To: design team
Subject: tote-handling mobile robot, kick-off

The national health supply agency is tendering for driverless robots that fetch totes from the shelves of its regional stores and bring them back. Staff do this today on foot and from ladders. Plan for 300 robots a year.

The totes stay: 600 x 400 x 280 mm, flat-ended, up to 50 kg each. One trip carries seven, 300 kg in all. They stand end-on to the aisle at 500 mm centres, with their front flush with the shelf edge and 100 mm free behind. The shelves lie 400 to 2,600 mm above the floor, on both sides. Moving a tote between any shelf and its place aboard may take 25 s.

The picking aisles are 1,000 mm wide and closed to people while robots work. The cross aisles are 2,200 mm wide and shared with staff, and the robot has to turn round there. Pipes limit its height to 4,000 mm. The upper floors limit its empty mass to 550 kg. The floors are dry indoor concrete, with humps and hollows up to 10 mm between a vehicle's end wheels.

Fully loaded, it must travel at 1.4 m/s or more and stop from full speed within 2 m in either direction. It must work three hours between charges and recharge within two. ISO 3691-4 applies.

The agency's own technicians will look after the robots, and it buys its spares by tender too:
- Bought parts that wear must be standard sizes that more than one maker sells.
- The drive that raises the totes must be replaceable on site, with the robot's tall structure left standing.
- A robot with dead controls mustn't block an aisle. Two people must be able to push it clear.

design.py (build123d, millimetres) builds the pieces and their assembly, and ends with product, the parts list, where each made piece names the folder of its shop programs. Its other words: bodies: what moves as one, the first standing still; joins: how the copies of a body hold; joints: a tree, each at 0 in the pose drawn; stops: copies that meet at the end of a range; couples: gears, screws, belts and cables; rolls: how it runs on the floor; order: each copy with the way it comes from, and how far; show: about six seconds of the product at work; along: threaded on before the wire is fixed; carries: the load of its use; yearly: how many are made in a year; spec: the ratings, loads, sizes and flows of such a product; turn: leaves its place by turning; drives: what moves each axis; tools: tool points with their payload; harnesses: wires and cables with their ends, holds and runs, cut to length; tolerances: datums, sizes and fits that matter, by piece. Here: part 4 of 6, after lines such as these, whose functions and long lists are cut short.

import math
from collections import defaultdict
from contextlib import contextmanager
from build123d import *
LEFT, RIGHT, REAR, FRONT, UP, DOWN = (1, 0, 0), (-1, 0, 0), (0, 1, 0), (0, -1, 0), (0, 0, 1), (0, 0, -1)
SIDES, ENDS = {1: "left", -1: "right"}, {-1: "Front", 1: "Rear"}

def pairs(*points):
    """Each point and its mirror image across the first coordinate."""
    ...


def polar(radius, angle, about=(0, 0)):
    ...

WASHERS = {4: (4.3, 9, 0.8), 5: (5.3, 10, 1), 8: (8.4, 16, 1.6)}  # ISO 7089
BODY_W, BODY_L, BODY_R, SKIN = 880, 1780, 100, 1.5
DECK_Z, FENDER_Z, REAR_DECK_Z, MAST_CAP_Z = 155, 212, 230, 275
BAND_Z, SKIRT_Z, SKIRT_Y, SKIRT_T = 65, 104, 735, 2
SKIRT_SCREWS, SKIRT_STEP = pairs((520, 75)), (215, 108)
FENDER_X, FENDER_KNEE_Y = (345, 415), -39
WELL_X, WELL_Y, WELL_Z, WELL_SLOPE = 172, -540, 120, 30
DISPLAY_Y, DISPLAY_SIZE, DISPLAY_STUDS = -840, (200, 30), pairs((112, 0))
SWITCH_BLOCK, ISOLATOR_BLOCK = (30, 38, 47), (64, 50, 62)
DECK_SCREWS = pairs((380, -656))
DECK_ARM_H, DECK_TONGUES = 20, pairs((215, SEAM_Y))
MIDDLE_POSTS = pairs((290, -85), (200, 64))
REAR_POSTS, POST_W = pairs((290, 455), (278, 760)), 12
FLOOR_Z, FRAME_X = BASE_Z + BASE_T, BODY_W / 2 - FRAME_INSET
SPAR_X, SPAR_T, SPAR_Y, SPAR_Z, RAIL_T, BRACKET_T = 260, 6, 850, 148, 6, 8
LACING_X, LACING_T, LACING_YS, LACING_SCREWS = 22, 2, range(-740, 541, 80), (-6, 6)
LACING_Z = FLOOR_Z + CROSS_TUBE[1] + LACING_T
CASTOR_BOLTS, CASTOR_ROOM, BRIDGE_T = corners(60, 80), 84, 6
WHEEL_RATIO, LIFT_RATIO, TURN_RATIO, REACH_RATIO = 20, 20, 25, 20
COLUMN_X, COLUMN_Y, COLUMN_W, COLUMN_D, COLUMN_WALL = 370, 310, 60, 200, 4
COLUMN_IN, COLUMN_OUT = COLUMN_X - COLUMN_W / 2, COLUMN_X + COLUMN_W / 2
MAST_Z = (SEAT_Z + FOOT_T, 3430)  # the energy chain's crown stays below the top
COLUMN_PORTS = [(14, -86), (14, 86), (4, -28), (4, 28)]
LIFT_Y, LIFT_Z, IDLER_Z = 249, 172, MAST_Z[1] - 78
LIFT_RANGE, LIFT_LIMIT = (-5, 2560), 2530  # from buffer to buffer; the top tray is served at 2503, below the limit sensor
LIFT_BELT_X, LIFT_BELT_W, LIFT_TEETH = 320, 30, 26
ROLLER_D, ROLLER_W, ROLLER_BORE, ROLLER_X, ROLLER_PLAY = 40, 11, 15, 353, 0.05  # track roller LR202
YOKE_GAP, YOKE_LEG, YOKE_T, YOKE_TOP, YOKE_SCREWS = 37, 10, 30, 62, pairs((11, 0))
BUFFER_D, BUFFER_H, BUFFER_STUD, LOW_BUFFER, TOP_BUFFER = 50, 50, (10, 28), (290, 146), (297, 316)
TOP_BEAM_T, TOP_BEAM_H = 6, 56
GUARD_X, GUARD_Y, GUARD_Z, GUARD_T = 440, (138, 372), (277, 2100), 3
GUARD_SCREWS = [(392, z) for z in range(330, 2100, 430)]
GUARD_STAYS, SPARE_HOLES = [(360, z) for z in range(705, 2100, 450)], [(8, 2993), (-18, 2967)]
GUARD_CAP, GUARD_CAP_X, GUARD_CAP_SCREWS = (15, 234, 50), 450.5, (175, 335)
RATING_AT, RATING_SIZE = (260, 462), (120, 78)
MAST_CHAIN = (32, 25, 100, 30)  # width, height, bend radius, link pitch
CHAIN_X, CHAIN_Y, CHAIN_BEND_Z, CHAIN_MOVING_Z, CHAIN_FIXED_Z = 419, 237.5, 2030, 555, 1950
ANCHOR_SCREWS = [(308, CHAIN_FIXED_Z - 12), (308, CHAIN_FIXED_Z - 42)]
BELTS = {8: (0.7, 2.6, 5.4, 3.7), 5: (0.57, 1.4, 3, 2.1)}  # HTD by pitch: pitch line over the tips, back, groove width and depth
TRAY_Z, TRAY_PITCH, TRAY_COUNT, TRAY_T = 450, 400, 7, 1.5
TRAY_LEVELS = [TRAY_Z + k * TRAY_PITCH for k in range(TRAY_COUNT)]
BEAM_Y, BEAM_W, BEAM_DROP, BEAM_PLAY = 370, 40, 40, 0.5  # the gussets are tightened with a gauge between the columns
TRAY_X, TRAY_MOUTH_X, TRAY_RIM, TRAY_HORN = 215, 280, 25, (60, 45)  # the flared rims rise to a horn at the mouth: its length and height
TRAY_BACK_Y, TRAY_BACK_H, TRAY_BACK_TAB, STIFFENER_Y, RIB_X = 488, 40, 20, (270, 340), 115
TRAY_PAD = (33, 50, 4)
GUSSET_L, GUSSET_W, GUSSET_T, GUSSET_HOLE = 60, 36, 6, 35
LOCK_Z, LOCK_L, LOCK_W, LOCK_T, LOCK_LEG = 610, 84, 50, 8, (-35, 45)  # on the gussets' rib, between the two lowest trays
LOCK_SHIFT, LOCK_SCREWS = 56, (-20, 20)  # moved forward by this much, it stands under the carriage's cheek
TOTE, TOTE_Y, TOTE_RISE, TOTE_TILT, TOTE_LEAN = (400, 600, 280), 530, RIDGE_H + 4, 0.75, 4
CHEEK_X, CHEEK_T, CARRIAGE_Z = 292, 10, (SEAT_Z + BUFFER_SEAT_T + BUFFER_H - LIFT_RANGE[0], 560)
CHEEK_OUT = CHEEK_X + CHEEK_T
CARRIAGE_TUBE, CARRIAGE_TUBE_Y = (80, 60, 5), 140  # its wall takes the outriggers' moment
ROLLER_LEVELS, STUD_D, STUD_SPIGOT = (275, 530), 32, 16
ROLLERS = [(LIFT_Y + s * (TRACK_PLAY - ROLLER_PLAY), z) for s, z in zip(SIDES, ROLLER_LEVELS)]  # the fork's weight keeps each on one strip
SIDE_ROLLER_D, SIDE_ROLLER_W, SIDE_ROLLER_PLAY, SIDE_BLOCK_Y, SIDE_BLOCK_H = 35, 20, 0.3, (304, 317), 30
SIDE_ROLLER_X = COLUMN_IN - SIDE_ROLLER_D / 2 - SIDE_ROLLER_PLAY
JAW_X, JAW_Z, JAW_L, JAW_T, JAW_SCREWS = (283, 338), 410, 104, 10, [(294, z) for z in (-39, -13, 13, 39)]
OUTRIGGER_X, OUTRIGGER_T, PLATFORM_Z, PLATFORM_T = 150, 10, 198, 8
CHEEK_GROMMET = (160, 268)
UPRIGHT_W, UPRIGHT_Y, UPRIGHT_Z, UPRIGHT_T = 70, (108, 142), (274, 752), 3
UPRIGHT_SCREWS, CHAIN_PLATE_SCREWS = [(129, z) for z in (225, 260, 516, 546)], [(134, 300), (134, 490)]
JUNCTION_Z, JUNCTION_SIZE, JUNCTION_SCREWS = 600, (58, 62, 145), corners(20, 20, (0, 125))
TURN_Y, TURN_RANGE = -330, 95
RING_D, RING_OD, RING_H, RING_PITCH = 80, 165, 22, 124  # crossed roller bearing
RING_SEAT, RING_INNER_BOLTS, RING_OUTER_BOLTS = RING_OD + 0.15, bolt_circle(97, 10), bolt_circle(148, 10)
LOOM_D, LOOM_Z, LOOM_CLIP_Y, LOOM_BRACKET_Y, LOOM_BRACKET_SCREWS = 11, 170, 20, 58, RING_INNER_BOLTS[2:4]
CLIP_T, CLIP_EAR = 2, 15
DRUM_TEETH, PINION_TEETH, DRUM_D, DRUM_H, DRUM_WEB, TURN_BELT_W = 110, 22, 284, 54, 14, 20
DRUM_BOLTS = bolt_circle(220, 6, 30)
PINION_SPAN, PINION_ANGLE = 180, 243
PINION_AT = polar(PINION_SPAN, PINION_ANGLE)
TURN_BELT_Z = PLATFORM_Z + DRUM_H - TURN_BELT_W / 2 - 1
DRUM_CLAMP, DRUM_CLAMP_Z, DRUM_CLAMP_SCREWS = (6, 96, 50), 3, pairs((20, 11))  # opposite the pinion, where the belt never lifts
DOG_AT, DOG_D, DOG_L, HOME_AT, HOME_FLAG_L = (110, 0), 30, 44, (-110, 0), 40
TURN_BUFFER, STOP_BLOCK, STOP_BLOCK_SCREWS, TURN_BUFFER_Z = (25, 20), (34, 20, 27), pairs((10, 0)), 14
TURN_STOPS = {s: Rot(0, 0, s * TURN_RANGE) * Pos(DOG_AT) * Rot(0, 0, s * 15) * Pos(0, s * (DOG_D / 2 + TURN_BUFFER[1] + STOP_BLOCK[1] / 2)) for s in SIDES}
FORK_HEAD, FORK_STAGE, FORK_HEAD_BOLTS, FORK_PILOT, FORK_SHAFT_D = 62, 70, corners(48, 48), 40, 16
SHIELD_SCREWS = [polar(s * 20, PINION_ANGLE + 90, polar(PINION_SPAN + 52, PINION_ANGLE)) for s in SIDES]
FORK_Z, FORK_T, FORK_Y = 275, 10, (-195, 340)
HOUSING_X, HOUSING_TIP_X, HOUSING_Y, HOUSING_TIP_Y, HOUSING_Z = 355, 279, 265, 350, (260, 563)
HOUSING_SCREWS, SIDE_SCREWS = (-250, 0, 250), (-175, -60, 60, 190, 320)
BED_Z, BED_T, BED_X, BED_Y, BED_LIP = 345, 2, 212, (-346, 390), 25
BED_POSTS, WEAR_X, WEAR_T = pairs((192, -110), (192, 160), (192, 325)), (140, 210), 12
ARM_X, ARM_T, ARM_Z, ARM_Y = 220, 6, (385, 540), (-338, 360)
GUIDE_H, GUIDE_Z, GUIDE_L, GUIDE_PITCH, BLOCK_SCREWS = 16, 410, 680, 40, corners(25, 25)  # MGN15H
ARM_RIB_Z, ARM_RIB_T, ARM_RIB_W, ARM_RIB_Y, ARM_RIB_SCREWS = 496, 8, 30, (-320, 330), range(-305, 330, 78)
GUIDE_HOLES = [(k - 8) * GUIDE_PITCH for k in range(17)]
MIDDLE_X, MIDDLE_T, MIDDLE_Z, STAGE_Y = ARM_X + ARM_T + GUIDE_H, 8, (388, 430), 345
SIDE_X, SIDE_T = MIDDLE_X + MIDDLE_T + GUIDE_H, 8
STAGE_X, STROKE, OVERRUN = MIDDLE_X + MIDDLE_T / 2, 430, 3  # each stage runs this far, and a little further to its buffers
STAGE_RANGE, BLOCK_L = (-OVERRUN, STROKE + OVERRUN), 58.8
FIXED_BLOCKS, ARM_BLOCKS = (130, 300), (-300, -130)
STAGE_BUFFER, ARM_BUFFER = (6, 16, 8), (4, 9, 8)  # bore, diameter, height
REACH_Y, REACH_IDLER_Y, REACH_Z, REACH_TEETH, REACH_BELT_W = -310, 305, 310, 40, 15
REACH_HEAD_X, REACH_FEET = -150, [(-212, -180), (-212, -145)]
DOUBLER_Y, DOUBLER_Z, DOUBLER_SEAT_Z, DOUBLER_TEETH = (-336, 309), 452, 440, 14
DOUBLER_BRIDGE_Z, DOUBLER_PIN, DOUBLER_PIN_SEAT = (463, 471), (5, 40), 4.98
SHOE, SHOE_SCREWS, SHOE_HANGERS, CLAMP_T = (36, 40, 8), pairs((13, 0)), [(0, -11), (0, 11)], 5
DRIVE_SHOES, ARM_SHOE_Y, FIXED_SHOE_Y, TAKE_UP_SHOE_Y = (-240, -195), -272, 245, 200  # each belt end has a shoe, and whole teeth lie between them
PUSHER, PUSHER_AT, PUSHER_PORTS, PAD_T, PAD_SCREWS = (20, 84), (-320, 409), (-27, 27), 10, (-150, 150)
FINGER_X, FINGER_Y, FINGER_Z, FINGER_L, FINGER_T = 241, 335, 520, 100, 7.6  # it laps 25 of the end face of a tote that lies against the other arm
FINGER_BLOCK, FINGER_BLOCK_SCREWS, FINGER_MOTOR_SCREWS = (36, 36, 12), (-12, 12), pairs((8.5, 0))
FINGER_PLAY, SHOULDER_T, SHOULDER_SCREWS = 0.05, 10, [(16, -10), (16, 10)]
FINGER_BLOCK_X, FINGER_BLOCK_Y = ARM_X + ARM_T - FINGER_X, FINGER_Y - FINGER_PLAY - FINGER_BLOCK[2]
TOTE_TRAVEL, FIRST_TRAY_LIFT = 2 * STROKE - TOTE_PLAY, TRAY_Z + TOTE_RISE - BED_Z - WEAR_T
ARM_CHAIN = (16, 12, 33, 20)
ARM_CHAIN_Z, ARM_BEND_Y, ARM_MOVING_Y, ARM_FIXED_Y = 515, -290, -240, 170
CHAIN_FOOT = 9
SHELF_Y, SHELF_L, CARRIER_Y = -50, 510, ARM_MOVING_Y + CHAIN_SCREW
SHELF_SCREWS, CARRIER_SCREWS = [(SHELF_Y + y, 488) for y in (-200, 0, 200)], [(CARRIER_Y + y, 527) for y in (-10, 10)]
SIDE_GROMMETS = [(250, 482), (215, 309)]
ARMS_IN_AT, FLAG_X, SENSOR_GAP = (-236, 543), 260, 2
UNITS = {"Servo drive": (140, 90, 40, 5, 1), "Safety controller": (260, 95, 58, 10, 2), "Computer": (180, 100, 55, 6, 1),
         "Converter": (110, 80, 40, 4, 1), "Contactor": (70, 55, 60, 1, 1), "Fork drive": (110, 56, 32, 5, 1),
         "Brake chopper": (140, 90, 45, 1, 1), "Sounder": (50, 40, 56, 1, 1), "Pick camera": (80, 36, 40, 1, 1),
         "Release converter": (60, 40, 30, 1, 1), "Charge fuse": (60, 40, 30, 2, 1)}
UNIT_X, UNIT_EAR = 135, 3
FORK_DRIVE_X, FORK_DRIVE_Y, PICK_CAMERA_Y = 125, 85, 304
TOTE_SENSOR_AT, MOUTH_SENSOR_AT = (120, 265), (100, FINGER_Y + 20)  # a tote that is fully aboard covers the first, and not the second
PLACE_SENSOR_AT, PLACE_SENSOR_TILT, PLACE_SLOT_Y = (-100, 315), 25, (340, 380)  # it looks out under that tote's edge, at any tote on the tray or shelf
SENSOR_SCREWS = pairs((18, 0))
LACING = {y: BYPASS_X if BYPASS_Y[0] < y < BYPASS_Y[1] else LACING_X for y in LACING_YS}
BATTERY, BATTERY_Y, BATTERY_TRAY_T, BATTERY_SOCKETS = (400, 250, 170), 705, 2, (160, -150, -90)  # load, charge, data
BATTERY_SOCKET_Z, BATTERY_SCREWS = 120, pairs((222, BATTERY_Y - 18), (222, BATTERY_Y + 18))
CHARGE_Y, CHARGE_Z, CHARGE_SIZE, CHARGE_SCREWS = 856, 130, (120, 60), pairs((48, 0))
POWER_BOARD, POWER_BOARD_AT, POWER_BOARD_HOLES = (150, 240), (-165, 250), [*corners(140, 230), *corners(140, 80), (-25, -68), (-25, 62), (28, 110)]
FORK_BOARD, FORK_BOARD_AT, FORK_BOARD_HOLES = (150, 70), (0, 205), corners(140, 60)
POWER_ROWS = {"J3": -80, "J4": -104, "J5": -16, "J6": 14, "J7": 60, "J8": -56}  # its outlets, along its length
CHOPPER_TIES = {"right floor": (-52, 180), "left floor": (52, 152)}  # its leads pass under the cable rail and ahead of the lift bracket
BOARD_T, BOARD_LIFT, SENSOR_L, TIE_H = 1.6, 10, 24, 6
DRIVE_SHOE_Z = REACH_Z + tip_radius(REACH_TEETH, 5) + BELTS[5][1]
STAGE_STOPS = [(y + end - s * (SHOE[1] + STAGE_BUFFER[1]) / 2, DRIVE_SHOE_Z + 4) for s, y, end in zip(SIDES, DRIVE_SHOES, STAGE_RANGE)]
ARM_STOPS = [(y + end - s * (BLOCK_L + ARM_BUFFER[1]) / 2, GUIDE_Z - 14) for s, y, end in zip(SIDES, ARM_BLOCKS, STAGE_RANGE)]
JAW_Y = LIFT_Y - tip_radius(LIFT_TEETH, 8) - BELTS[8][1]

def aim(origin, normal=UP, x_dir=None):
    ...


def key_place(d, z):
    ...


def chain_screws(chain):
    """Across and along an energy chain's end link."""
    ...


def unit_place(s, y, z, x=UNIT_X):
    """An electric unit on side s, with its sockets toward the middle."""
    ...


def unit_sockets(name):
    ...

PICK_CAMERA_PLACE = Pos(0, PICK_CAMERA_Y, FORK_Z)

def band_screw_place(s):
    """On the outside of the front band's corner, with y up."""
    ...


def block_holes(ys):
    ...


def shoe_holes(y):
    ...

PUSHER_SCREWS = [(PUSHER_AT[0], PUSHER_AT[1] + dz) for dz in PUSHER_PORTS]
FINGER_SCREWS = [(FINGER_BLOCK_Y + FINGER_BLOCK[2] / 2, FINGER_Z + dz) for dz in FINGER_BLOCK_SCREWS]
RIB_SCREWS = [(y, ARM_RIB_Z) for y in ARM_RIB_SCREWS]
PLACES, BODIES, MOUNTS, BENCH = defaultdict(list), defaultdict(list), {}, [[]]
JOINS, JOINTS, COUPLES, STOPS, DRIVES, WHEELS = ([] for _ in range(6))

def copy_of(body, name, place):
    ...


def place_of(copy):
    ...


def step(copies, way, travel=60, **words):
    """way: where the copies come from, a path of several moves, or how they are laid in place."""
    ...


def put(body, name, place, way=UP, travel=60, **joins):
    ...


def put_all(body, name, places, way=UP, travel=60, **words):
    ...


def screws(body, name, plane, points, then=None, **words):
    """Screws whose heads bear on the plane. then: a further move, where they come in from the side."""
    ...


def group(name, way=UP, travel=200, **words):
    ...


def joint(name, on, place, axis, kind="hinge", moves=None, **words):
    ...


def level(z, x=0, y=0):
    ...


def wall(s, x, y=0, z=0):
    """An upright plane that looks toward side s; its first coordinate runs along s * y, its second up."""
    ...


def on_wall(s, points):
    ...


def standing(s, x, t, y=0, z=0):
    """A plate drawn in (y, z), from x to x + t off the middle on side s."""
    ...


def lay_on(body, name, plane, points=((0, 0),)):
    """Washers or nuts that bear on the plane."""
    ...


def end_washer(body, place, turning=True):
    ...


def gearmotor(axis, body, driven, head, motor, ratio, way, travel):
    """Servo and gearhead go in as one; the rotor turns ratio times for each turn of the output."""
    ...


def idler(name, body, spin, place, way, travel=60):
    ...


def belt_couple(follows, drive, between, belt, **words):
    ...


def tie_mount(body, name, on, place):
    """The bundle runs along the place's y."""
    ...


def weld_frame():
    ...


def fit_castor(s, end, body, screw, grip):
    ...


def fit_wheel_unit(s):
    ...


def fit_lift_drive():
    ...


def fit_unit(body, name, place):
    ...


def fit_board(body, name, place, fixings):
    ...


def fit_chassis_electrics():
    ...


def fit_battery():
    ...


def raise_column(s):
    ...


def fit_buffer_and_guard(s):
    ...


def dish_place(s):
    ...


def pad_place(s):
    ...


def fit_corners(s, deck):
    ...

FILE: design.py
def fit_middle_cover():
    c = "chassis"
    with group("middle cover", UP, 160):
        deck = put(c, "Middle deck", level(DECK_Z - SKIN))
        for s in SIDES:
            put(c, "Fender", level(FENDER_Z - SKIN, s * sum(FENDER_X) / 2, FENDER_KNEE_Y), weld=[deck])
    screws(c, "Button screw M5x10", level(DECK_Z), MIDDLE_POSTS)


def fit_front_cover():
    """Its four screws lie clear of the fork, so it comes off wherever the carriage has stopped."""
    c, under = "chassis", level(DECK_Z - SKIN)
    with group("front cover", FRONT, 850):
        deck = put(c, "Front deck", under)
        for name, place in (("Front band", Pos()), ("Deck well", level(WELL_Z - SKIN)), ("Stop dish", dish_place(-1)), ("Scanner pad", pad_place(-1))):
            put(c, name, place, DOWN, 120, weld=[deck])
        for p in DECK_TONGUES:
            put(c, "Deck tongue", under * Pos(p), DOWN, weld=[deck])
        panel = under * Pos(0, DISPLAY_Y)
        for p in DISPLAY_STUDS:
            put(c, "Clinch stud", panel * aim((*p, SKIN), DOWN), press=[deck])
        put(c, "Display", panel, DOWN, 100)
        put_all(c, "Nut M4", [panel * aim((x, y, -3), DOWN) for x, y in DISPLAY_STUDS], DOWN)
        fit_corners(-1, deck)
    screws(c, "Button screw M5x10", level(DECK_Z), DECK_SCREWS)
    for s in SIDES:
        screws(c, "Button screw M4x8", band_screw_place(s), [(0, 0)])


def fit_rear_covers():
    c = "chassis"
    with group("rear cover", REAR, 1050):
        deck = put(c, "Rear deck", level(REAR_DECK_Z - SKIN))
        put(c, "Stop dish", dish_place(1), DOWN, weld=[deck])
        put(c, "Scanner pad", pad_place(1), DOWN, weld=[deck])
        band = put(c, "Rear band", Pos(), DOWN, 120, weld=[deck])
        for side in SIDES.values():
            put(c, f"{side.title()} mast cap", level(MAST_CAP_Z - SKIN), weld=[band, deck])
        fit_corners(1, deck)
    screws(c, "Button screw M5x10", level(REAR_DECK_Z), REAR_POSTS)
    for s in SIDES:
        put(c, "Skirt", standing(s, FRAME_X + RAIL_T, SKIRT_T), (s, 0, 0))
        screws(c, "Button screw M5x8", wall(s, s * (FRAME_X + RAIL_T + SKIRT_T)), SKIRT_SCREWS)
    lay_on(c, "Guard standoff", wall(1, COLUMN_OUT), GUARD_STAYS)
    with group("chain guard", LEFT):
        guard = put(c, "Chain guard", Pos())
        put(c, "Guard cap", level(GUARD_Z[1] + GUARD_CAP[2] / 2, GUARD_CAP_X, GUARD_Y[0]))
        screws(c, "Cap screw M5x12", aim((GUARD_CAP_X, 0, GUARD_Z[1] - GUARD_T), DOWN, RIGHT), [(0, y) for y in GUARD_CAP_SCREWS])
        put(c, "Rating plate", wall(1, GUARD_X, *RATING_AT), LEFT, glue=[guard])
    screws(c, "Button screw M5x10", wall(1, COLUMN_OUT + GUARD_T), GUARD_SCREWS)
    screws(c, "Button screw M4x8", wall(1, GUARD_X), GUARD_STAYS)


def fit_carriage_lock(s):
    """Parked, behind the carriage's way"""
    c = "chassis"
    put(c, "Carriage lock", aim((s * COLUMN_IN, BEAM_Y + LOCK_SHIFT / 2, LOCK_Z), UP, (s, 0, 0)), (-s, 0, 0))
    screws(c, "Cap screw M8x20", wall(-s, s * (COLUMN_IN - LOCK_T), BEAM_Y, LOCK_Z), [(0, z) for z in LOCK_SCREWS])


def fit_tray(number, z):
    c, beam = "chassis", level(z - BEAM_DROP, 0, BEAM_Y)
    with group(f"beam {number}", REAR, 120):
        put(c, "Tray beam", beam * aim((0, 0, 0), LEFT))
        for s in SIDES:
            put(c, "Slot nut", beam * level(BEAM_W / 2 - 4, s * RIB_X), (s, 0, 0), COLUMN_IN)
        for k in (-1, 1):
            put_all(c, "Gusset", [beam * aim((s * COLUMN_IN, 0, k * BEAM_W / 2), (0, 0, k), (-s, 0, 0)) for s in SIDES], (0, 0, k))
        bolts = pairs((COLUMN_IN - GUSSET_HOLE, 0))
        screws(c, "Cap screw M8x60", beam * level(BEAM_W / 2 + GUSSET_T), bolts)
        put_all(c, "Nut M8", [beam * aim((x, y, -BEAM_W / 2 - GUSSET_T), DOWN) for x, y in bolts], DOWN)
    for s in SIDES:
        screws(c, "Cap screw M8x20", beam * wall(-s, s * (COLUMN_IN - GUSSET_T)), [(0, k * (BEAM_W / 2 + GUSSET_HOLE)) for k in (-1, 1)], (-s * 120, 0, 0))
    top = level(z, 0, BEAM_Y)
    with group(f"tray {number}", UP, 80):
        tray = put(c, "Tray", top)
        stiffener = put(c, "Tray stiffener", top, DOWN, weld=[tray])
        for s in SIDES:
            with group(f"{SIDES[s]} rib {number}", DOWN, 60):
                rib = put(c, "Tray rib", top * Pos(s * RIB_X, 0), weld=[tray, stiffener])
                put(c, "Tray pad", beam * level(BEAM_W / 2 + TRAY_T, s * RIB_X), UP, 30, weld=[rib])
        put(c, "Tray back", top, DOWN, weld=[tray])
        put(c, "Tray stop", top, weld=[tray])
        for s in SIDES:
            put(c, "Tray cheek", top * standing(s, TRAY_X - 1 - TRAY_T, TRAY_T), DOWN, weld=[tray, stiffener])
    screws(c, "Button screw M8x16", beam * level(BEAM_W / 2 + TRAY_T + TRAY_PAD[2]), pairs((RIB_X, 0)), (0, 0, 150))


def fit_top_beam():
    c, top = "chassis", level(MAST_Z[1] + TOP_BEAM_T)
    with group("top beam"):
        put(c, "Top beam", level(MAST_Z[1], 0, COLUMN_Y))
        for s, side in SIDES.items():
            axle, adjusters = wall(s, s * LIFT_BELT_X, LIFT_Y, IDLER_Z), [(s * LIFT_BELT_X + x, LIFT_Y) for x, _ in YOKE_SCREWS]
            screws(c, "Cap screw M8x35", top, adjusters)
            put_all(c, "Nut M8", [aim((x, y, MAST_Z[1]), DOWN) for x, y in adjusters], DOWN)
            with group(f"{side} idler", DOWN):
                put(c, "Idler yoke", aim((s * LIFT_BELT_X, LIFT_Y, IDLER_Z), (0, -s, 0), (s, 0, 0)))
                idler("Lift idler", c, f"{side} lift idler", axle, DOWN, 80)
                screws(c, "Cap screw M12x55", axle * aim((0, 0, -YOKE_GAP / 2 - YOKE_LEG), DOWN), [(0, 0)])
            x, y, z = s * TOP_BUFFER[0], TOP_BUFFER[1], CARRIAGE_Z[1] + LIFT_RANGE[1] + BUFFER_H
            put(c, "Buffer post", Pos(x, y, z), DOWN)
            screws(c, "Cap screw M10x30", top, [(x, y)])
            put(c, "Lift buffer", aim((x, y, z), DOWN), DOWN)
        put(c, "Beacon", top * Pos(-COLUMN_X, COLUMN_Y))
        put(c, "Aerial", top * Pos(COLUMN_X, COLUMN_Y))
    screws(c, "Cap screw M10x30", top, pairs(*[(COLUMN_X + x, COLUMN_Y + y) for x, y in COLUMN_PORTS]))
    for k, (s, side) in enumerate(SIDES.items(), 1):
        belt = put(c, "Lift belt", aim((s * LIFT_BELT_X, LIFT_Y, LIFT_Z), LEFT, UP), "threaded")
        put("carriage", "Belt jaw", aim((0, JAW_Y, JAW_Z), FRONT, (s, 0, 0)), (-s, 0, 0))
        screws("carriage", "Cap screw M6x20", aim((0, JAW_Y - JAW_T, JAW_Z), FRONT, (s, 0, 0)), JAW_SCREWS)
        belt_couple(f"{side} lift idler", "lift shaft", [f"Lift idler-{k}", f"Lift pulley-{k}"], belt)
    belt_couple("lift shaft", "lift", ["Lift pulley-1", "Belt jaw-1"], "Lift belt-1", ratio=-360 / (LIFT_TEETH * 8))


def fit_mast_chain():
    _, h, r, _ = MAST_CHAIN
    put("chassis", "Chain anchor", level(CHAIN_FIXED_Z), LEFT)
    screws("chassis", "Button screw M4x6", wall(1, COLUMN_OUT + 2), ANCHOR_SCREWS)
    fixed, moving = aim((CHAIN_X, CHAIN_Y + r, CHAIN_FIXED_Z), FRONT, RIGHT), aim((CHAIN_X, CHAIN_Y - r, CHAIN_MOVING_Z), REAR)
    step([copy_of("chassis", "Mast chain", aim((CHAIN_X, CHAIN_Y, CHAIN_BEND_Z), LEFT, DOWN)),
          copy_of("chassis", "Mast chain end", fixed), copy_of("carriage", "Mast chain end", moving)], LEFT)
    for body, place in (("chassis", fixed), ("carriage", moving)):
        screws(body, "Button screw M5x10", place * aim((0, 0, -h / 2 - CHAIN_FOOT - 2), DOWN, RIGHT), chain_screws(MAST_CHAIN))


def fit_guide(rail_body, block_body, s, x, blocks, used):
    """A rail that looks toward side s, with its two blocks; they are slid aside to reach the screws."""
    place = aim((x, TURN_Y, GUIDE_Z), (s, 0, 0))
    unit = step([copy_of(rail_body, "Guide rail", place), *[copy_of(block_body, "Guide block", place * Pos(y, 0)) for y in blocks]], (s, 0, 0))
    gaps = [a + GUIDE_PITCH for a in used[:-1]]
    aside = {copy: (0, min(gaps, key=lambda gap: abs(gap - y)) - y, 0) for copy, y in zip(unit[1:], blocks) if y not in gaps}
    screws(rail_body, "Cap screw M3x12", place * level(5.5), [(y, 0) for y in used], aside=aside)
    return unit[1:]


def fit_buffers(body, name, size, plane, points):
    rings = put_all(body, name, [plane * Pos(p) for p in points], tuple(Plane(plane).z_dir), 18)
    screws(body, f"Button screw M{size[0]}x16", plane * level(size[2]), points)
    return rings


def build_middle_stage(s):
    middle = f"{SIDES[s]} middle stage"
    stage = put(middle, "Middle stage", aim((s * STAGE_X, TURN_Y, 0), LEFT))
    soles = [aim((s * STAGE_X, TURN_Y + y, DRIVE_SHOE_Z), DOWN) for y in DRIVE_SHOES]
    shoes = put_all(middle, "Belt shoe", soles, DOWN)
    for sole in soles:
        screws(middle, "Sunk screw M4x16", sole, SHOE_HANGERS)
    put("fork", "Reach belt", aim((s * STAGE_X, TURN_Y + REACH_Y, REACH_Z), LEFT), "wound")
    for sole in soles:
        put(middle, "Clamp plate", sole * level(BELTS[5][1]), [(0, 0, -5), (s * 60, 0, 0)])
        screws(middle, "Cap screw M4x14", sole * aim((0, 0, -SHOE[2]), DOWN), SHOE_SCREWS)
    blocks = fit_guide(middle, "inner arms", -s, s * MIDDLE_X, ARM_BLOCKS, GUIDE_HOLES[::2])
    stops = fit_buffers(middle, "Arm buffer", ARM_BUFFER, wall(-s, s * MIDDLE_X, TURN_Y), on_wall(-s, ARM_STOPS))
    if s > 0:
        STOPS.extend({"joint": "inner arms", "at": at, "between": pair} for at, *pair in zip(STAGE_RANGE, blocks, stops))
    fit_guide(middle, "fork", s, s * (MIDDLE_X + MIDDLE_T), FIXED_BLOCKS, GUIDE_HOLES[1::2])
    spins, pulleys = [f"{SIDES[s]} {end} doubler" for end in ("heel", "toe")], []
    for spin, y in zip(spins, DOUBLER_Y):
        axle = level(DOUBLER_Z, s * STAGE_X, TURN_Y + y)
        pulleys.append(idler("Doubling idler", middle, spin, axle, REAR if y > 0 else FRONT))
        put(middle, "Idler pin", axle * level(DOUBLER_BRIDGE_Z[1] - DOUBLER_PIN[1] - DOUBLER_Z), press=[stage])
    belt = put(middle, "Doubling belt", aim((s * STAGE_X, TURN_Y + DOUBLER_Y[0], DOUBLER_Z), UP, REAR), "wound")
    belt_couple(spins[1], spins[0], pulleys[::-1], belt)
    return shoes


def build_inner_arm(s):
    arms, side, inside = "inner arms", SIDES[s], wall(-s, s * ARM_X, TURN_Y)
    finger, seat = f"{side} finger", aim((s * FINGER_X, TURN_Y + FINGER_BLOCK_Y, FINGER_Z), REAR, (s, 0, 0))
    shaft = aim(tuple(seat.position), REAR, DOWN)
    plate = put(arms, f"{side.title()} inner arm", aim((s * ARM_X, TURN_Y, 0), LEFT))
    put(arms, "Arm rib", aim((s * (ARM_X + ARM_T), TURN_Y, ARM_RIB_Z), (0, 0, s), (s, 0, 0)), (s, 0, 0))
    screws(arms, "Sunk screw M4x16", inside, on_wall(-s, RIB_SCREWS))
    with group(finger, (s, 0, 0)):
        put(arms, "Finger block", seat)
        by = step([copy_of(arms, "Finger servo", seat), copy_of(finger, "Finger shaft", shaft)], FRONT)
        screws(arms, "Sunk screw M3x16", seat * level(FINGER_BLOCK[2]), FINGER_MOTOR_SCREWS)
        put(finger, "Finger", shaft * level(FINGER_Y - FINGER_BLOCK_Y), REAR)
        put(arms, "Finger shoulder", seat * level(FINGER_BLOCK[2]), REAR)
        screws(arms, "Cap screw M4x25", seat * level(FINGER_BLOCK[2] + FINGER_T + 2 * FINGER_PLAY + SHOULDER_T), SHOULDER_SCREWS)
        screws(finger, "Set screw M4x6", level(FINGER_Z + 8.5), [(s * FINGER_X, TURN_Y + FINGER_Y + FINGER_T / 2)])
    screws(arms, "Sunk screw M4x12", inside, on_wall(-s, FINGER_SCREWS))
    put(arms, "Chain carrier", aim((0, TURN_Y + CARRIER_Y, 0), UP, (s, 0, 0)), (s, 0, 0))
    screws(arms, "Button screw M4x8", wall(s, s * (ARM_X + ARM_T + 2), TURN_Y), on_wall(s, CARRIER_SCREWS))
    for name, y in (("heel", -110), ("waist", 25), ("toe", 160)):
        tie_mount(arms, f"{side} {name}", plate, aim((s * (ARM_X + ARM_T), TURN_Y + y, FINGER_Z + 6), (s, 0, 0), UP))
    joint(finger, arms, seat, (0, s, 0), range=[0, 90])
    DRIVES.append({"joint": finger, "by": by, "rated": 1.2, "peak": 2.5, "speed": 225})


def clamp_doubling_belt(body, s, x, y):
    """The shoe's sole lies at x and looks toward side s."""
    sole = aim((x, TURN_Y + y, DOUBLER_Z), (s, 0, 0), UP)
    shoe = put(body, "Belt shoe", sole, UP, 140)
    put(body, "Clamp plate", sole * level(BELTS[5][1]), [(s * 3, 0, 0), (0, 0, 140)])
    return shoe


def build_arm(s):
    f, arms, side, k, inward = "fork", "inner arms", SIDES[s], 1 + (s < 0), (-s, 0, 0)
    inner, outer = wall(s, s * SIDE_X, TURN_Y), wall(s, s * (SIDE_X + SIDE_T), TURN_Y)
    _, h, r, _ = ARM_CHAIN
    with group(f"{side} arm", (s, 0, 0)):
        plate = put(f, f"{side.title()} side plate", aim((s * SIDE_X, TURN_Y, 0), LEFT))
        seat = inner * Pos(s * REACH_Y, REACH_Z)
        race, _ = step([copy_of(f, "Shaft bearing", seat), copy_of("reach shaft", "Shaft bearing ring", seat)], inward)
        JOINS.append([race, plate, "press"])
        stops = fit_buffers(f, "Stage buffer", STAGE_BUFFER, wall(-s, s * SIDE_X, TURN_Y), on_wall(-s, STAGE_STOPS))
        put_all(f, "Arm grommet", [inner * Pos(p) for p in on_wall(s, SIDE_GROMMETS)], inward, 20)
        tie_mount(f, f"{side} side", plate, outer * Pos(s * 232, 395))
        if s > 0:
            put(f, "Proximity sensor", wall(s, FLAG_X + SENSOR_GAP, TURN_Y) * Pos(ARMS_IN_AT), LEFT, 30)
            lay_on(f, "Sensor nut", outer, [ARMS_IN_AT])
            for name, y in (("sensor heel", -110), ("sensor toe", 100)):
                tie_mount(f, name, plate, outer * Pos(y, FINGER_Z) * Rot(0, 0, 90))
        axle = wall(-s, s * STAGE_X, TURN_Y + REACH_IDLER_Y, REACH_Z)
        idler("Reach idler", f, f"{side} reach idler", axle, inward)
        screws(f, "Cap screw M8x50", axle * level(12), [(0, 0)])
        lay_on(f, "Washer M8", outer, [(s * REACH_IDLER_Y, REACH_Z)])
        lay_on(f, "Nut M8", outer * level(WASHERS[8][2]), [(s * REACH_IDLER_Y, REACH_Z)])
        with group(f"{side} middle stage", inward):
            drive_shoes = build_middle_stage(s)
        screws(f, "Cap screw M3x12", outer, on_wall(s, block_holes(FIXED_BLOCKS)))
        fixed_shoe = clamp_doubling_belt(f, -s, s * (SIDE_X - SHOE[2]), FIXED_SHOE_Y)
        screws(f, "Cap screw M4x22", outer, on_wall(s, shoe_holes(FIXED_SHOE_Y)))
        clamp_doubling_belt(f, -s, s * (SIDE_X - SHOE[2]), TAKE_UP_SHOE_Y)
        lay_on(f, "Washer M4", outer, on_wall(s, shoe_holes(TAKE_UP_SHOE_Y)))
        screws(f, "Cap screw M4x22", outer * level(WASHERS[4][2]), on_wall(s, shoe_holes(TAKE_UP_SHOE_Y)))
        arm_shoe = clamp_doubling_belt(arms, s, s * (ARM_X + ARM_T + SHOE[2]), ARM_SHOE_Y)
        fixed = level(ARM_CHAIN_Z - r, s * STAGE_X, TURN_Y + ARM_FIXED_Y)
        moving = aim((s * STAGE_X, TURN_Y + ARM_MOVING_Y, ARM_CHAIN_Z + r), DOWN, RIGHT)
        with group(f"{side} arm chain", inward):
            put(f, "Chain shelf", aim((0, TURN_Y + SHELF_Y, 0), UP, (s, 0, 0)))
            step([copy_of(f, "Arm chain", aim((s * STAGE_X, TURN_Y + ARM_BEND_Y, ARM_CHAIN_Z), LEFT)),
                  copy_of(f, "Arm chain end", fixed), copy_of(arms, "Arm chain end", moving)], UP)
            screws(f, "Button screw M3x8", fixed * aim((0, 0, -h / 2 - 2), DOWN, RIGHT), chain_screws(ARM_CHAIN))
        screws(f, "Button screw M4x8", wall(-s, s * (SIDE_X - 2), TURN_Y), on_wall(-s, SHELF_SCREWS))
        with group(f"{side} inner arm", [(0, 0, 24), (-s * 200, 0, 0)]):
            build_inner_arm(s)
        face = wall(-s, s * ARM_X, TURN_Y)
        screws(arms, "Sunk screw M3x10", face, on_wall(-s, block_holes(ARM_BLOCKS)))
        screws(arms, "Button screw M3x8", moving * aim((0, 0, -h / 2 - 2), DOWN, RIGHT), chain_screws(ARM_CHAIN))
        screws(arms, "Sunk screw M4x20", face, on_wall(-s, shoe_holes(ARM_SHOE_Y)))
    screws(f, "Cap screw M5x20", outer, [(s * y, FORK_Z - FORK_T / 2) for y in SIDE_SCREWS])
    middle, doubler, belt = f"{side} middle stage", f"{side} heel doubler", f"Doubling belt-{k}"
    slide, pulley, per_turn = "reach" if s > 0 else middle, f"Doubling idler-{2 * k - 1}", DOUBLER_TEETH * 5
    joint(slide, f, level(GUIDE_Z, s * STAGE_X, TURN_Y), REAR, "slide", middle, range=list(STAGE_RANGE))
    belt_couple(doubler, slide, [pulley, fixed_shoe], belt, ratio=-s * 360 / per_turn)
    if s > 0:
        JOINTS[-1]["after"] = {"lift": FIRST_TRAY_LIFT}  # the controller lets the arms out only with the bed level with a tray or shelf
        joint(arms, middle, level(GUIDE_Z, ARM_X, TURN_Y), REAR, "slide", range=list(STAGE_RANGE))
        belt_couple(arms, doubler, [arm_shoe, pulley], belt, ratio=-per_turn / 360)
        belt_couple("reach shaft", slide, ["Reach pulley-1", drive_shoes[0]], "Reach belt-1", ratio=-360 / (REACH_TEETH * 5))
        STOPS.extend({"joint": slide, "at": at, "between": pair} for at, *pair in zip(STAGE_RANGE, drive_shoes, stops))
    else:
        belt_couple(slide, "reach shaft", [drive_shoes[0], "Reach pulley-2"], "Reach belt-2", ratio=-REACH_TEETH * 5 / 360)


def fit_hub_pulley(body, name, place, belt_width, way):
    put(body, name, place, way, 70)
    screws(body, "Set screw M5x6", place * aim((0, FORK_SHAFT_D / 2 + 6, -belt_width / 2 - 7.5), REAR), [(0, 0)])


def fit_reach_drive():
    f, shaft, axis = "fork", "reach shaft", aim((0, TURN_Y + REACH_Y, REACH_Z), LEFT)
    with group("reach drive", RIGHT, 300):
        put(shaft, "Reach shaft", axis)
        put_all(shaft, "Reach key", [axis * key_place(FORK_SHAFT_D, x) for x in (-STAGE_X, REACH_HEAD_X, STAGE_X)], REAR)
        motor = aim((REACH_HEAD_X, TURN_Y + REACH_Y + FORK_HEAD / 2 + FORK_STAGE, REACH_Z), FRONT)
        by = gearmotor("Reach", f, shaft, axis * level(REACH_HEAD_X), motor, REACH_RATIO, RIGHT, 180)
        put(f, "Reach bracket", Pos(0, TURN_Y), RIGHT, 120)
        screws(f, "Cap screw M5x12", axis * aim((0, 0, REACH_HEAD_X - FORK_HEAD / 2 - 3), DOWN), FORK_HEAD_BOLTS)
        for s in SIDES:
            fit_hub_pulley(shaft, "Reach pulley", axis * aim((0, 0, s * STAGE_X), (0, 0, s)), REACH_BELT_W, (s, 0, 0))
    screws(f, "Cap screw M6x12", level(FORK_Z + 3, 0, TURN_Y), REACH_FEET)
    JOINS.extend([f"Shaft bearing ring-{k}", "Reach shaft-1", "press"] for k in (1, 2))
    joint(shaft, f, axis, LEFT)
    # 1.27 N m x 20 on a radius of 32, at the middle stage: the fingers give half the force at twice the speed. The peak is set to what the belts bear.
    DRIVES.append({"joint": "reach", "by": by, "rated": 700, "peak": 1000, "speed": 500, "brake": True})

def fit_turn_drive():
    f, c, pinion, centre = "fork", "carriage", "turn pinion", Pos(0, TURN_Y)
    head = centre * level(FORK_Z + FORK_HEAD / 2, *PINION_AT)
    by = gearmotor("Turn", f, pinion, head, head * aim((FORK_HEAD / 2 + FORK_STAGE, 0, 0), RIGHT), TURN_RATIO, UP, 100)
    under = centre * aim((*PINION_AT, FORK_Z - FORK_T), DOWN)
    lay_on(f, "Washer M5", under, FORK_HEAD_BOLTS)
    screws(f, "Cap screw M5x20", under * level(WASHERS[5][2]), FORK_HEAD_BOLTS)
    fit_hub_pulley(pinion, "Turn pinion", centre * level(TURN_BELT_Z, *PINION_AT), TURN_BELT_W, DOWN)
    dog = put(f, "Turn dog", centre * level(FORK_Z - FORK_T - DOG_L, *DOG_AT), DOWN)
    screws(f, "Cap screw M10x25", centre * level(FORK_Z), [DOG_AT])
    seat, web, buffers = centre * level(PLATFORM_Z + DRUM_WEB), centre * level(PLATFORM_Z + DRUM_WEB + 4), []
    put(f, "Proximity sensor", web * level(HOME_FLAG_L + 2, *HOME_AT))
    lay_on(f, "Sensor nut", centre * level(FORK_Z), [HOME_AT])
    with group("turntable", DOWN):
        drum = put(c, "Turn drum", centre * level(PLATFORM_Z))
        step([copy_of(c, "Turn bearing", seat), copy_of(f, "Turn bearing ring", seat)], UP)
        screws(c, "Cap screw M5x30", seat * level(RING_H - 5.4), RING_OUTER_BOLTS)
        for s, stop in TURN_STOPS.items():
            with group(f"{SIDES[s]} turn stop", UP, 60):
                put(c, "Stop block", web * stop)
                face = web * stop * aim((0, -s * STOP_BLOCK[1] / 2, TURN_BUFFER_Z), (0, -s, 0))
                buffers.append(put(c, "Turn buffer", face, tuple(Plane(face).z_dir), 20))
            screws(c, "Cap screw M6x40", web * stop * level(STOP_BLOCK[2]), STOP_BLOCK_SCREWS)
        put(c, "Home flag", web * Pos(HOME_AT))
        put(f, "Turn hub", seat * level(RING_H))
    screws(f, "Cap screw M5x50", centre * level(FORK_Z), RING_INNER_BOLTS)
    toward = centre * Rot(0, 0, PINION_ANGLE)
    belt = put(f, "Turn belt", toward * level(TURN_BELT_Z), "wound")
    away = toward * Rot(0, 0, 180) * level(PLATFORM_Z)
    put(c, "Drum clamp", away, DOWN)
    screws(c, "Cap screw M6x20", away * wall(1, DRUM_D / 2 + DRUM_CLAMP[0]), DRUM_CLAMP_SCREWS)
    put(f, "Pinion shield", toward * level(FORK_Z - FORK_T, PINION_SPAN), DOWN, 90)
    screws(f, "Button screw M4x8", centre * aim((0, 0, FORK_Z - FORK_T - SKIN), DOWN), [(x, -y) for x, y in SHIELD_SCREWS])
    joint("turn", c, seat, UP, moves=f, range=[-TURN_RANGE, TURN_RANGE])
    joint(pinion, f, head, UP)
    belt_couple(pinion, "turn", ["Turn pinion-1", drum], belt)
    STOPS.extend({"joint": "turn", "at": s * TURN_RANGE, "between": [dog, buffer]} for s, buffer in zip(SIDES, buffers))
    DRIVES.append({"joint": "turn", "by": by, "rated": 80, "peak": 120, "speed": 90, "brake": True})  # 1.27 N m x 25 x 5, limited to what six belt teeth bear


def build_fork():
    f, centre = "fork", Pos(0, TURN_Y)
    floor = centre * level(FORK_Z)
    put(f, "Fork base", floor)
    fit_turn_drive()
    build_arm(1)
    fit_reach_drive()
    build_arm(-1)
    for k, (s, side) in enumerate(SIDES.items(), 1):
        belt_couple(f"{side} reach idler", "reach shaft", [f"Reach idler-{k}", f"Reach pulley-{k}"], f"Reach belt-{k}")
        fit_unit(f, "Fork drive", centre * unit_place(s, FORK_DRIVE_Y, FORK_Z, FORK_DRIVE_X))
    fit_board(f, "Fork board", floor * Pos(FORK_BOARD_AT), FORK_BOARD_HOLES)
    fit_unit(f, "Pick camera", centre * PICK_CAMERA_PLACE)
    for name, at in (("Tote sensor", TOTE_SENSOR_AT), ("Tote sensor", MOUTH_SENSOR_AT), ("Place sensor", PLACE_SENSOR_AT)):
        put(f, name, floor * Pos(at))
        screws(f, "Cap screw M4x8", floor * level(UNIT_EAR, *at), SENSOR_SCREWS)
    tie_mount(f, "fork", "Fork base-1", floor * Pos(0, FORK_DRIVE_Y))
    for s, side in SIDES.items():
        tie_mount(f, f"{side} base", "Fork base-1", floor * aim((s * 160, SIDE_GROMMETS[1][0], 0), UP, REAR))
    put_all(f, "Bed post", [floor * Pos(p) for p in BED_POSTS])
    screws(f, "Cap screw M5x20", floor * aim((0, 0, -FORK_T), DOWN, RIGHT), BED_POSTS)
    put(f, "Bed", centre * level(BED_Z), UP, 260)
    for side in SIDES.values():
        put(f, f"{side.title()} wear strip", centre * level(BED_Z + WEAR_T), UP, 230)
    screws(f, "Sunk screw M5x25", centre * level(BED_Z + WEAR_T), BED_POSTS)
    with group("pusher", FRONT):
        put("inner arms", "Pusher", aim((0, TURN_Y + PUSHER_AT[0], PUSHER_AT[1]), LEFT))
        face = aim((0, TURN_Y + PUSHER_AT[0] + PUSHER[0] / 2 + PAD_T, PUSHER_AT[1]), REAR)
        put("inner arms", "Pusher pad", face, REAR)
        screws("inner arms", "Sunk screw M5x25", face, [(x, 0) for x in PAD_SCREWS])
    for s in SIDES:
        screws("inner arms", "Button screw M5x16", wall(s, s * (ARM_X + ARM_T), TURN_Y), on_wall(s, PUSHER_SCREWS))
        put(f, "Housing", wall(-s, s * HOUSING_X, TURN_Y, sum(HOUSING_Z) / 2), (s, 0, 0), 120)
        for z, way in zip(HOUSING_Z, (DOWN, UP)):
            screws(f, "Button screw M4x10", aim((s * (SIDE_X + SIDE_T / 2), TURN_Y, z), way), [(0, y) for y in HOUSING_SCREWS])


def fit_loom_clip(body, place):
    lay_on(body, "Loom clip", place)
    screws(body, "Cap screw M5x12", place * level(CLIP_T), [(0, 0)])


def build_carriage():
    c = "carriage"
    joint("lift", "chassis", level(CARRIAGE_Z[0], 0, LIFT_Y), UP, "slide", c, range=list(LIFT_RANGE))
    tube = put(c, "Carriage tube", aim((0, CARRIAGE_TUBE_Y, CARRIAGE_Z[0] + CARRIAGE_TUBE[1] / 2), LEFT))
    outriggers = [put(c, "Outrigger", standing(s, OUTRIGGER_X, OUTRIGGER_T, TURN_Y), FRONT, weld=[tube]) for s in SIDES]
    put(c, "Platform", level(PLATFORM_Z - PLATFORM_T, 0, TURN_Y), weld=outriggers)
    for s in SIDES:
        cheek = put(c, "Carriage cheek", standing(s, CHEEK_X, CHEEK_T), (s, 0, 0), weld=[tube])
        put(c, "Belt anvil", aim((0, JAW_Y, JAW_Z), FRONT, (s, 0, 0)), FRONT, weld=[cheek])
        for z in ROLLER_LEVELS:
            put(c, "Roller block", aim((s * SIDE_ROLLER_X, SIDE_BLOCK_Y[1], z), REAR, (s, 0, 0)), (s, 0, 0), weld=[cheek])
    for s, side in SIDES.items():
        for height, (y, z) in zip(("lower", "upper"), ROLLERS):
            out, roller, steady = (s, 0, 0), f"{height} {side} roller", f"{height} {side} side roller"
            stud = put(c, "Roller stud", wall(s, s * CHEEK_OUT, y, z), out)
            end_washer(c, wall(-s, s * CHEEK_X, y, z), turning=False)
            seat = wall(s, s * (ROLLER_X - ROLLER_W / 2), y, z)
            _, ring = step([copy_of(roller, "Roller", seat), copy_of(c, "Roller ring", seat)], out)
            JOINS.append([ring, stud, "press"])
            put(c, "Roller circlip", seat * level(ROLLER_W + 0.05), out, snap=[stud])
            joint(roller, c, seat, LEFT)
            seat = aim((s * SIDE_ROLLER_X, SIDE_BLOCK_Y[1], z), REAR)
            step([copy_of(steady, "Side roller", seat), copy_of(c, "Side roller stud", seat)], REAR)
            lay_on(c, "Roller nut", aim((s * SIDE_ROLLER_X, SIDE_BLOCK_Y[0], z), FRONT))
            joint(steady, c, seat, REAR)
    tie_mount(c, "tube", tube, aim((235, CARRIAGE_TUBE_Y + 10, CARRIAGE_Z[0] + CARRIAGE_TUBE[1]), UP, REAR))
    for name, y, z in (("root", 30, 200), ("outrigger", -140, 178)):
        tie_mount(c, name, outriggers[0], aim((OUTRIGGER_X, y, z), RIGHT, UP))
    fit_loom_clip(c, wall(-1, OUTRIGGER_X, TURN_Y + LOOM_CLIP_Y, LOOM_Z - CLIP_EAR))
    tie_mount(c, "cheek", "Carriage cheek-1", aim((CHEEK_OUT, CHEEK_GROMMET[0], 508), LEFT))
    put(c, "Cheek grommet", wall(-1, CHEEK_OUT, *CHEEK_GROMMET), LEFT, 20)
    put(c, "Upright", Pos(), LEFT)
    screws(c, "Cap screw M6x12", wall(1, CHEEK_OUT + UPRIGHT_T), UPRIGHT_SCREWS)
    front = level(JUNCTION_Z, CHEEK_OUT + UPRIGHT_W / 2, UPRIGHT_Y[0])
    put(c, "Junction box", front * Pos(0, UPRIGHT_T), REAR)
    screws(c, "Button screw M4x8", front * aim((0, 0, 0), FRONT), JUNCTION_SCREWS)
    put(c, "Chain plate", Pos(), LEFT)
    screws(c, "Button screw M5x10", wall(1, CHEEK_OUT + UPRIGHT_W + 2), CHAIN_PLATE_SCREWS)
    lay_on(c, "Nut M5", wall(-1, CHEEK_OUT + UPRIGHT_W - UPRIGHT_T), on_wall(-1, CHAIN_PLATE_SCREWS))
    with group("fork"):
        build_fork()
    screws(c, "Cap screw M8x20", aim((0, TURN_Y, PLATFORM_Z - PLATFORM_T), DOWN), DRUM_BOLTS)
    ring, clip = level(PLATFORM_Z + DRUM_WEB, 0, TURN_Y), aim((0, TURN_Y + LOOM_BRACKET_Y, LOOM_Z - CLIP_EAR), REAR, RIGHT)
    with group("loom bracket", DOWN, 90):
        put("fork", "Loom bracket", ring)
        fit_loom_clip("fork", clip)
        lay_on("fork", "Nut M5", clip * aim((0, 0, -2), DOWN))
    screws("fork", "Button screw M5x10", ring * aim((0, 0, -2), DOWN, RIGHT), LOOM_BRACKET_SCREWS)
    STOPS.extend([{"joint": "lift", "at": LIFT_RANGE[0], "between": [tube, "Lift buffer-1"]},
                  {"joint": "lift", "at": LIFT_RANGE[1], "between": ["Carriage cheek-1", "Lift buffer-3"]}])


weld_frame()  # MAG fillets; the covers and trays are TIG stitched
for hand in SIDES:
    fit_castor(hand, 1, "chassis", "Cap screw M8x16", BRIDGE_T)
fit_chassis_electrics()
for hand in SIDES:
    fit_wheel_unit(hand)
for hand in SIDES:
    raise_column(hand)
fit_lift_drive()
for hand in SIDES:
    fit_buffer_and_guard(hand)
fit_middle_cover()
with group("carriage", UP, MAST_Z[1]):
    build_carriage()
fit_top_beam()
fit_mast_chain()
fit_battery()
fit_front_cover()
fit_rear_covers()
for hand in SIDES:
    fit_carriage_lock(hand)
for tray_number, tray_z in enumerate(TRAY_LEVELS, 1):
    fit_tray(tray_number, tray_z)
put("tote", "Tote", level(TRAY_Z, 0, TOTE_Y), [(0, 0, 35), (0, 700, 0)])
joint("tote", "chassis", level(TRAY_Z, 0, TOTE_Y + TOTE[1] / 2), (0, *polar(1, 180 - TOTE_TILT)), "turn-slide", about=RIGHT,
      range={"slide": [0, TOTE_TRAVEL], "turn": [0, 5]}, after={"tote.turn": TOTE_TILT}, loose=True)


# ---------------------------------------------------------------- Wiring
# +48V: battery (100 A fuse, 80 A without end) > isolator > power board, in AWG4. The charging contacts go through 30 A fuses,
#   in AWG12, to the battery's own charge port, which is dead until the robot has docked. All of it is extra-low voltage; the strap
#   drains static from the frame.
# +48V_AUX (2 A, ahead of the contactor): precharge, and brake release switch > its own converter > the release inputs of both wheel
#   drives, so that a robot with dead controls can be pushed away while its arms are clear of a shelf; the reach brake can't be freed yet. The switch's second contact has the controller keep the torque off.
# +48V_SW: power board > contactor > power board. The controller first charges this rail through a relay and 22 ohms, and closes
#   the contactor once the drives report it within 1 V. A chopper burns what braking returns above 57 V.
# Outlets: current at the drive's rated output, fuse, and wire with what it bears in silicone; 75 A in all:
#   each wheel drive 18 A, 25 A, AWG12 38 A;  lift drive 23 A, 30 A, AWG10 51 A;  turn and reach drives 13 A, 15 A, AWG14 28 A;
#   converter 3 A, 5 A, AWG18 16 A;  chopper 17 A while it brakes, 20 A, AWG12 38 A.
# +24V: converter (200 W) > computer 1 A and safety controller 4.5 A. The controller limits the bus outlet to 5 A, and the others
#   to 2 A: scanners, display, sounder, beacon, lift sensors, contactor coil and precharge relay.
# The bus (24 V, CAN and two channels of safe torque off) runs controller > left > right > lift drive > mast > fork board,
#   which passes it, fused, to the turn drive, the reach drive and the camera, works both finger servos, and reads the tote,
#   mouth, place, home and arms-in sensors. With five brakes open and both fingers moving it carries 3.4 A.
#   The CAN pair ends in 120 ohms at the controller and on the fork board (ISO 11898-2).
# Each drive feeds its own motor and brake through one lead, and reads its encoder through a second.
# Stop buttons, safety edges and scanners end at the safety controller. It has the drives ramp down, then drops the contactor and
#   both torque-off channels, and the brakes fall in (IEC 60204-1 stop category 1).
#   The scanners stop the robot before it touches anything; where their fields are muted, at the dock, it creeps at 0.01 m/s on its edges.
# The controller runs wheels, lift and turn only with the arms in and the mouth sensor clear, and pushes a tote out only where the place
#   sensor sees none. It fills the trays from the bottom up, to 300 kg in all, ramps travel at 0.5 m/s2 and stops from reversing at
#   0.9 m/s2, and limits a sideways pull to 200 N above half height.

BUS, BUS_CABLE = ["+24V", "GND", "CANH", "CANL", "STO1", "STO2"], "0.75 twisted-pair robot cable"
SUPPLY, COLOURS = BUS[:2], ["brown", "blue", "white", "green", "yellow", "grey"]
AMPS = {"Wheel": 18, "Lift": 23, "Turn": 4, "Reach": 9, "Logic": 3, "Chopper": 17}  # from 48 V, at rated output
PHASES = {"Wheel": (20, "AWG12"), "Lift": (25, "AWG10"), "Turn": (6, "AWG16"), "Reach": (10, "AWG16")}  # at rated torque
BRAKE_AMPS, DRIVE_AMPS, FINGER_AMPS, FORK_IO_AMPS = 0.4, 0.48, 0.35, 1  # from 24 V; a drive with its brake
FORK_AMPS, CHARGE_AMPS, RELEASE_AMPS = AMPS["Turn"] + AMPS["Reach"], 25, 0.5
SWITCHED_AMPS = 2 * AMPS["Wheel"] + AMPS["Lift"] + FORK_AMPS
HARNESSES, BYPASS_SLACK = [], 4
CUT = {  # free lengths, in the order of each harness's runs
    "Battery": [105, 85, 450, 100, 85], "Contactor": [90, 130], "Chopper": [120, 112, 115], "Charge port": [150], "Charge": [215, 325],
    "Feeders": [165, 150, 180, 220, 160, 175],
    "Lift feeder": [230, 120, 145], "Controller supply": [260], "Computer supply": [105], "Left motor": [130], "Left motor encoder": [180],
    "Right motor": [270], "Right motor encoder": [225], "Lift motor": [195], "Lift motor encoder": [275], "Front cover": [55, 235, 195, 235, 170, 100],
    "Rear cover": [55, 165, 135, 205, 190, 365, 175], "Front signals": [410, 205, 140, 160, 160, 180, 165, 90, 180],
    "Rear signals": [430, 380, 310, 170, 190, 190, 155, 150, 195, 140, 375, 150, 205, 170, 335, 190, 210, 170, 395, 200, 150, 3085, 150, 3405,
                     165, 225, 3820, 320, 110, 190, 105, 325, 140, 185],
    "Wheel bus": [270], "Network": [235], "Floor camera": [295, 250], "Mast": [400, 235, 1975, 225, 230],
    "Loom": [85, 90, 335, 215, 173, 174, 500, 325, 215, 150], "Turn feeder": [235], "Turn motor": [315], "Turn motor encoder": [305], "Reach motor": [210],
    "Reach motor encoder": [205], "Turn bus": [225], "Reach bus": [135], "Pick camera": [95], "Tote sensor": [100], "Home sensor": [270],
    "Mouth sensor": [180], "Place sensor": [125],
    "Left finger": [135, 215, 171, 125, 136, 136, 95, 175, 220, 220, 150], "Right finger": [135, 215, 171, 125, 136, 136, 95],
}


class Harness:
    def __init__(self, name, after):
        self.ends, self.holds, self.runs, self.wires, self.cables, self.lengths = {}, {}, [], [], [], iter(CUT.get(name, []))
        HARNESSES.append({"name": name, "after": after, "ends": self.ends, "holds": self.holds, "runs": self.runs, "wires": self.wires, "cables": self.cables})

    def end(self, name, copy, by, at, out, row=None, **words):
        """In the coordinates of the copy's piece."""
        plane = Plane(place_of(copy))
        ways = {key: tuple(plane.from_local_coords(way) - plane.origin) for key, way in (("out", out), ("row", row)) if way}
        self.ends[name] = {"on": copy, "by": by, "at": tuple(plane.from_local_coords(at)), **ways, **words}
        return name

    def socket(self, name, copy, k, by):
        x, z = unit_sockets(copy.rpartition("-")[0])[k]
        return self.end(name, copy, by, (x, 0, z), FRONT, LEFT, keyed="coding ribs")

    def port(self, board, ref, **words):
        self.ends[ref] = {"board": f"{board} board-1", "ref": ref, "keyed": "labels and lengths", **words}
        return ref

    def terminal(self, ref, out, **words):
        return self.port("Power", ref, by="ring M5", out=out, row=UP, **words)

    def tie(self, name, d):
        plane = Plane(place_of(MOUNTS[name]))
        self.holds[name] = {"tie": MOUNTS[name], "at": tuple(plane.origin + plane.z_dir * (TIE_H + d / 2)), "along": tuple(plane.y_dir)}
        return name

    def hold(self, name, at, along, **words):
        self.holds[name] = {"at": at, "along": along, **words}
        return name

    def trunk(self, s, first, last, d):
        """Ties along the cable rail, by their y."""
        ties = {y: f"rail {k}" for k, y in enumerate(LACING_YS, 1) if first <= y <= last}
        self.holds.update({name: {"tie": "Cable rail-1", "at": (s * LACING[y], y, LACING_Z + d / 2), "along": REAR} for y, name in ties.items()})
        spans = {y: LACING_YS.step + (BYPASS_SLACK if LACING[y] != LACING.get(y - LACING_YS.step) else 0) for y in ties}
        self.runs.append([word for y, name in ties.items() for word in (spans[y], name)][1:])
        return ties

    def run(self, *via, **words):
        """Each stretch between two names takes the next cut length."""
        self.runs.append({"via": [word for stop in via[:-1] for word in ([stop, next(self.lengths, 0)] if isinstance(stop, str) else [stop])] + [via[-1]], **words})

    def wire(self, net, a, b, size, amps):
        self.wires.append([net, a, b, f"{size} silicone {'black' if net == 'GND' else 'red'}", amps])

    def pair(self, net, a, b, size, amps, pins=(2, 1)):
        self.wire(net, f"{a}.2", f"{b}.{pins[0]}", size, amps)
        self.wire("GND", f"{a}.1", f"{b}.{pins[1]}", size, amps)

    def cable(self, a, b, nets, kind="0.14 cable", amps=0.2):
        """At b it takes the next free pins."""
        taken = sum(len(cable["cores"]) for cable in self.cables if cable["to"] == b)
        cores = [[net, str(k), str(taken + k), colour, amps if net in ("GND", nets[0]) else 0.02] for k, (net, colour) in enumerate(zip(nets, COLOURS), 1)]
        self.cables.append({"kind": f"{len(nets)}x{kind}", "from": a, "to": b, "cores": cores})

    def bus(self, a, b, drives):
        """drives: how many lie behind this stretch."""
        self.cable(a, b, BUS, BUS_CABLE, round(drives * DRIVE_AMPS + FORK_IO_AMPS, 1))


def micro_fit(nets):
    return f"Micro-Fit 2x{math.ceil(len(nets) / 2)}"


def wire_power():
    h, amps = Harness("Battery", "@battery strap"), SWITCHED_AMPS + AMPS["Logic"]
    h.end("battery", "Battery-1", "SB175", (BATTERY_SOCKETS[0], -BATTERY[1] / 2, BATTERY_SOCKET_Z), FRONT, LEFT)
    h.end("isolator", "Isolator contacts-1", "ferrule", (-ISOLATOR_BLOCK[0] / 2, 0, -26), RIGHT, REAR, pitch=12)
    h.run("battery", (180, 495, 164), h.hold("spar", (SPAR_X - 20, 500, 172), LEFT))
    h.run("spar", "isolator", cover="braid")
    h.run(h.hold("board", (-112, 430, 95), REAR), (-95, 490, 112), (-45, 520, 118), (100, 515, 118), (180, 485, 140), "spar", cover="braid")
    h.pair("+48V_CELLS", "battery", "isolator", "AWG4", amps, (1, 3))
    for net, port, pin in (("+48V", "J1", 2), ("GND", "J10", 4)):
        h.run(h.terminal(port, REAR, mm2=25), "board")  # tubular lugs, 25 mm2 M5
        h.wire(net, f"{port}.1", f"isolator.{pin}", "AWG4", amps)

    h = Harness("Contactor", "Earth strap-1")
    h.end("poles", "Contactor-1", "ferrule", (-UNITS["Contactor"][0] / 2, UNITS["Contactor"][1] / 2, 42), RIGHT, REAR, pitch=22)
    for pin, (net, port) in enumerate((("+48V", "J9"), ("+48V_SW", "J2")), 1):
        h.run(h.terminal(port, REAR, mm2=25), "poles")
        h.wire(net, f"{port}.1", f"poles.{pin}", "AWG4", SWITCHED_AMPS)

    h = Harness("Chopper", "Earth strap-1")
    h.run(h.port("Power", "J8"), (-98, 192, 95), (-80, 186, 68), *[h.tie(name, 9) for name in CHOPPER_TIES], (92, 190, 50),
          h.socket("chopper", "Brake chopper-1", 0, "XT60"))
    h.pair("+48V_CHOPPER", "J8", "chopper", "AWG12", AMPS["Chopper"])

    fuse_in, fuse_out = [(x, 0, z) for x, z in reversed(unit_sockets("Charge fuse"))]
    h = Harness("Charge port", "@battery strap")
    h.end("battery", "Battery-1", "XT60", (BATTERY_SOCKETS[1], -BATTERY[1] / 2, BATTERY_SOCKET_Z), FRONT, LEFT)
    h.run("battery", (-190, 505, 172), h.end("fuse", "Charge fuse-1", "ferrule", fuse_in, FRONT, LEFT, pitch=8), cover="braid")
    h.pair("CHARGE", "battery", "fuse", "AWG12", CHARGE_AMPS)
    h = Harness("Charge", "@battery strap")
    h.end("fuse", "Charge fuse-1", "ferrule", fuse_out, FRONT, LEFT, pitch=8)
    h.end("dock", "Charge block-1", "lead", (-CHARGE_SIZE[0] / 2, 0, 12), RIGHT, REAR)
    h.run("fuse", (-225, 575, 182), h.tie("charge", 9), (-210, 850, 160), "dock", cover="braid")
    h.pair("CHARGE_FUSED", "fuse", "dock", "AWG12", CHARGE_AMPS)

    h = Harness("Feeders", "Earth strap-1")
    rail = h.trunk(-1, -260, 220, 12)
    h.run(h.port("Power", "J7"), (-90, 305, 100), (-45, 270, 92), rail[220])
    h.run(rail[-260], (-60, -322, 80), h.socket("converter", "Converter-1", 3, "XT30"))
    h.pair("+48V_LOGIC", "J7", "converter", "AWG18", AMPS["Logic"])
    for k, (s, side) in enumerate(SIDES.items(), 1):
        port = h.port("Power", f"J{2 + k}")
        h.run(port, (-85, POWER_BOARD_AT[1] + POWER_ROWS[port] - 10, 105), rail[60])
        h.run(rail[-100], *([(-10, -150, 100), (50, -195, 106)] if s > 0 else [(-55, -195, 80)]), h.socket(side, f"Servo drive-{k}", 2, "XT90"))
        h.pair(f"+48V_{side.upper()}", port, side, "AWG12", AMPS["Wheel"])

    h = Harness("Lift feeder", "Earth strap-1")
    h.run(h.hold("rail", (-LACING_X, 300, LACING_Z + 5), REAR, tie="Cable rail-1"), (20, 385, 112), (75, 400, 75), h.socket("drive", "Servo drive-3", 2, "XT90"))
    for pin, (net, port) in enumerate((("GND", "J12"), ("+48V_LIFT", "J5")), 1):
        h.run(h.terminal(port, LEFT), "rail")
        h.wire(net, f"{port}.1", f"drive.{pin}", "AWG10", AMPS["Lift"])

    for name, k, copy, j, way, amps in (("Controller", 2, "Safety controller-1", 0, (0, -357, 66), 4.5), ("Computer", 0, "Computer-1", 5, (-95, -440, 70), 1)):
        h = Harness(f"{name} supply", "Earth strap-1")
        h.run(h.socket("converter", "Converter-1", k, "Mini-Fit 2x1"), way, h.socket("unit", copy, j, "Mini-Fit 2x1"))
        h.pair("+24V", "converter", "unit", "AWG18", amps)
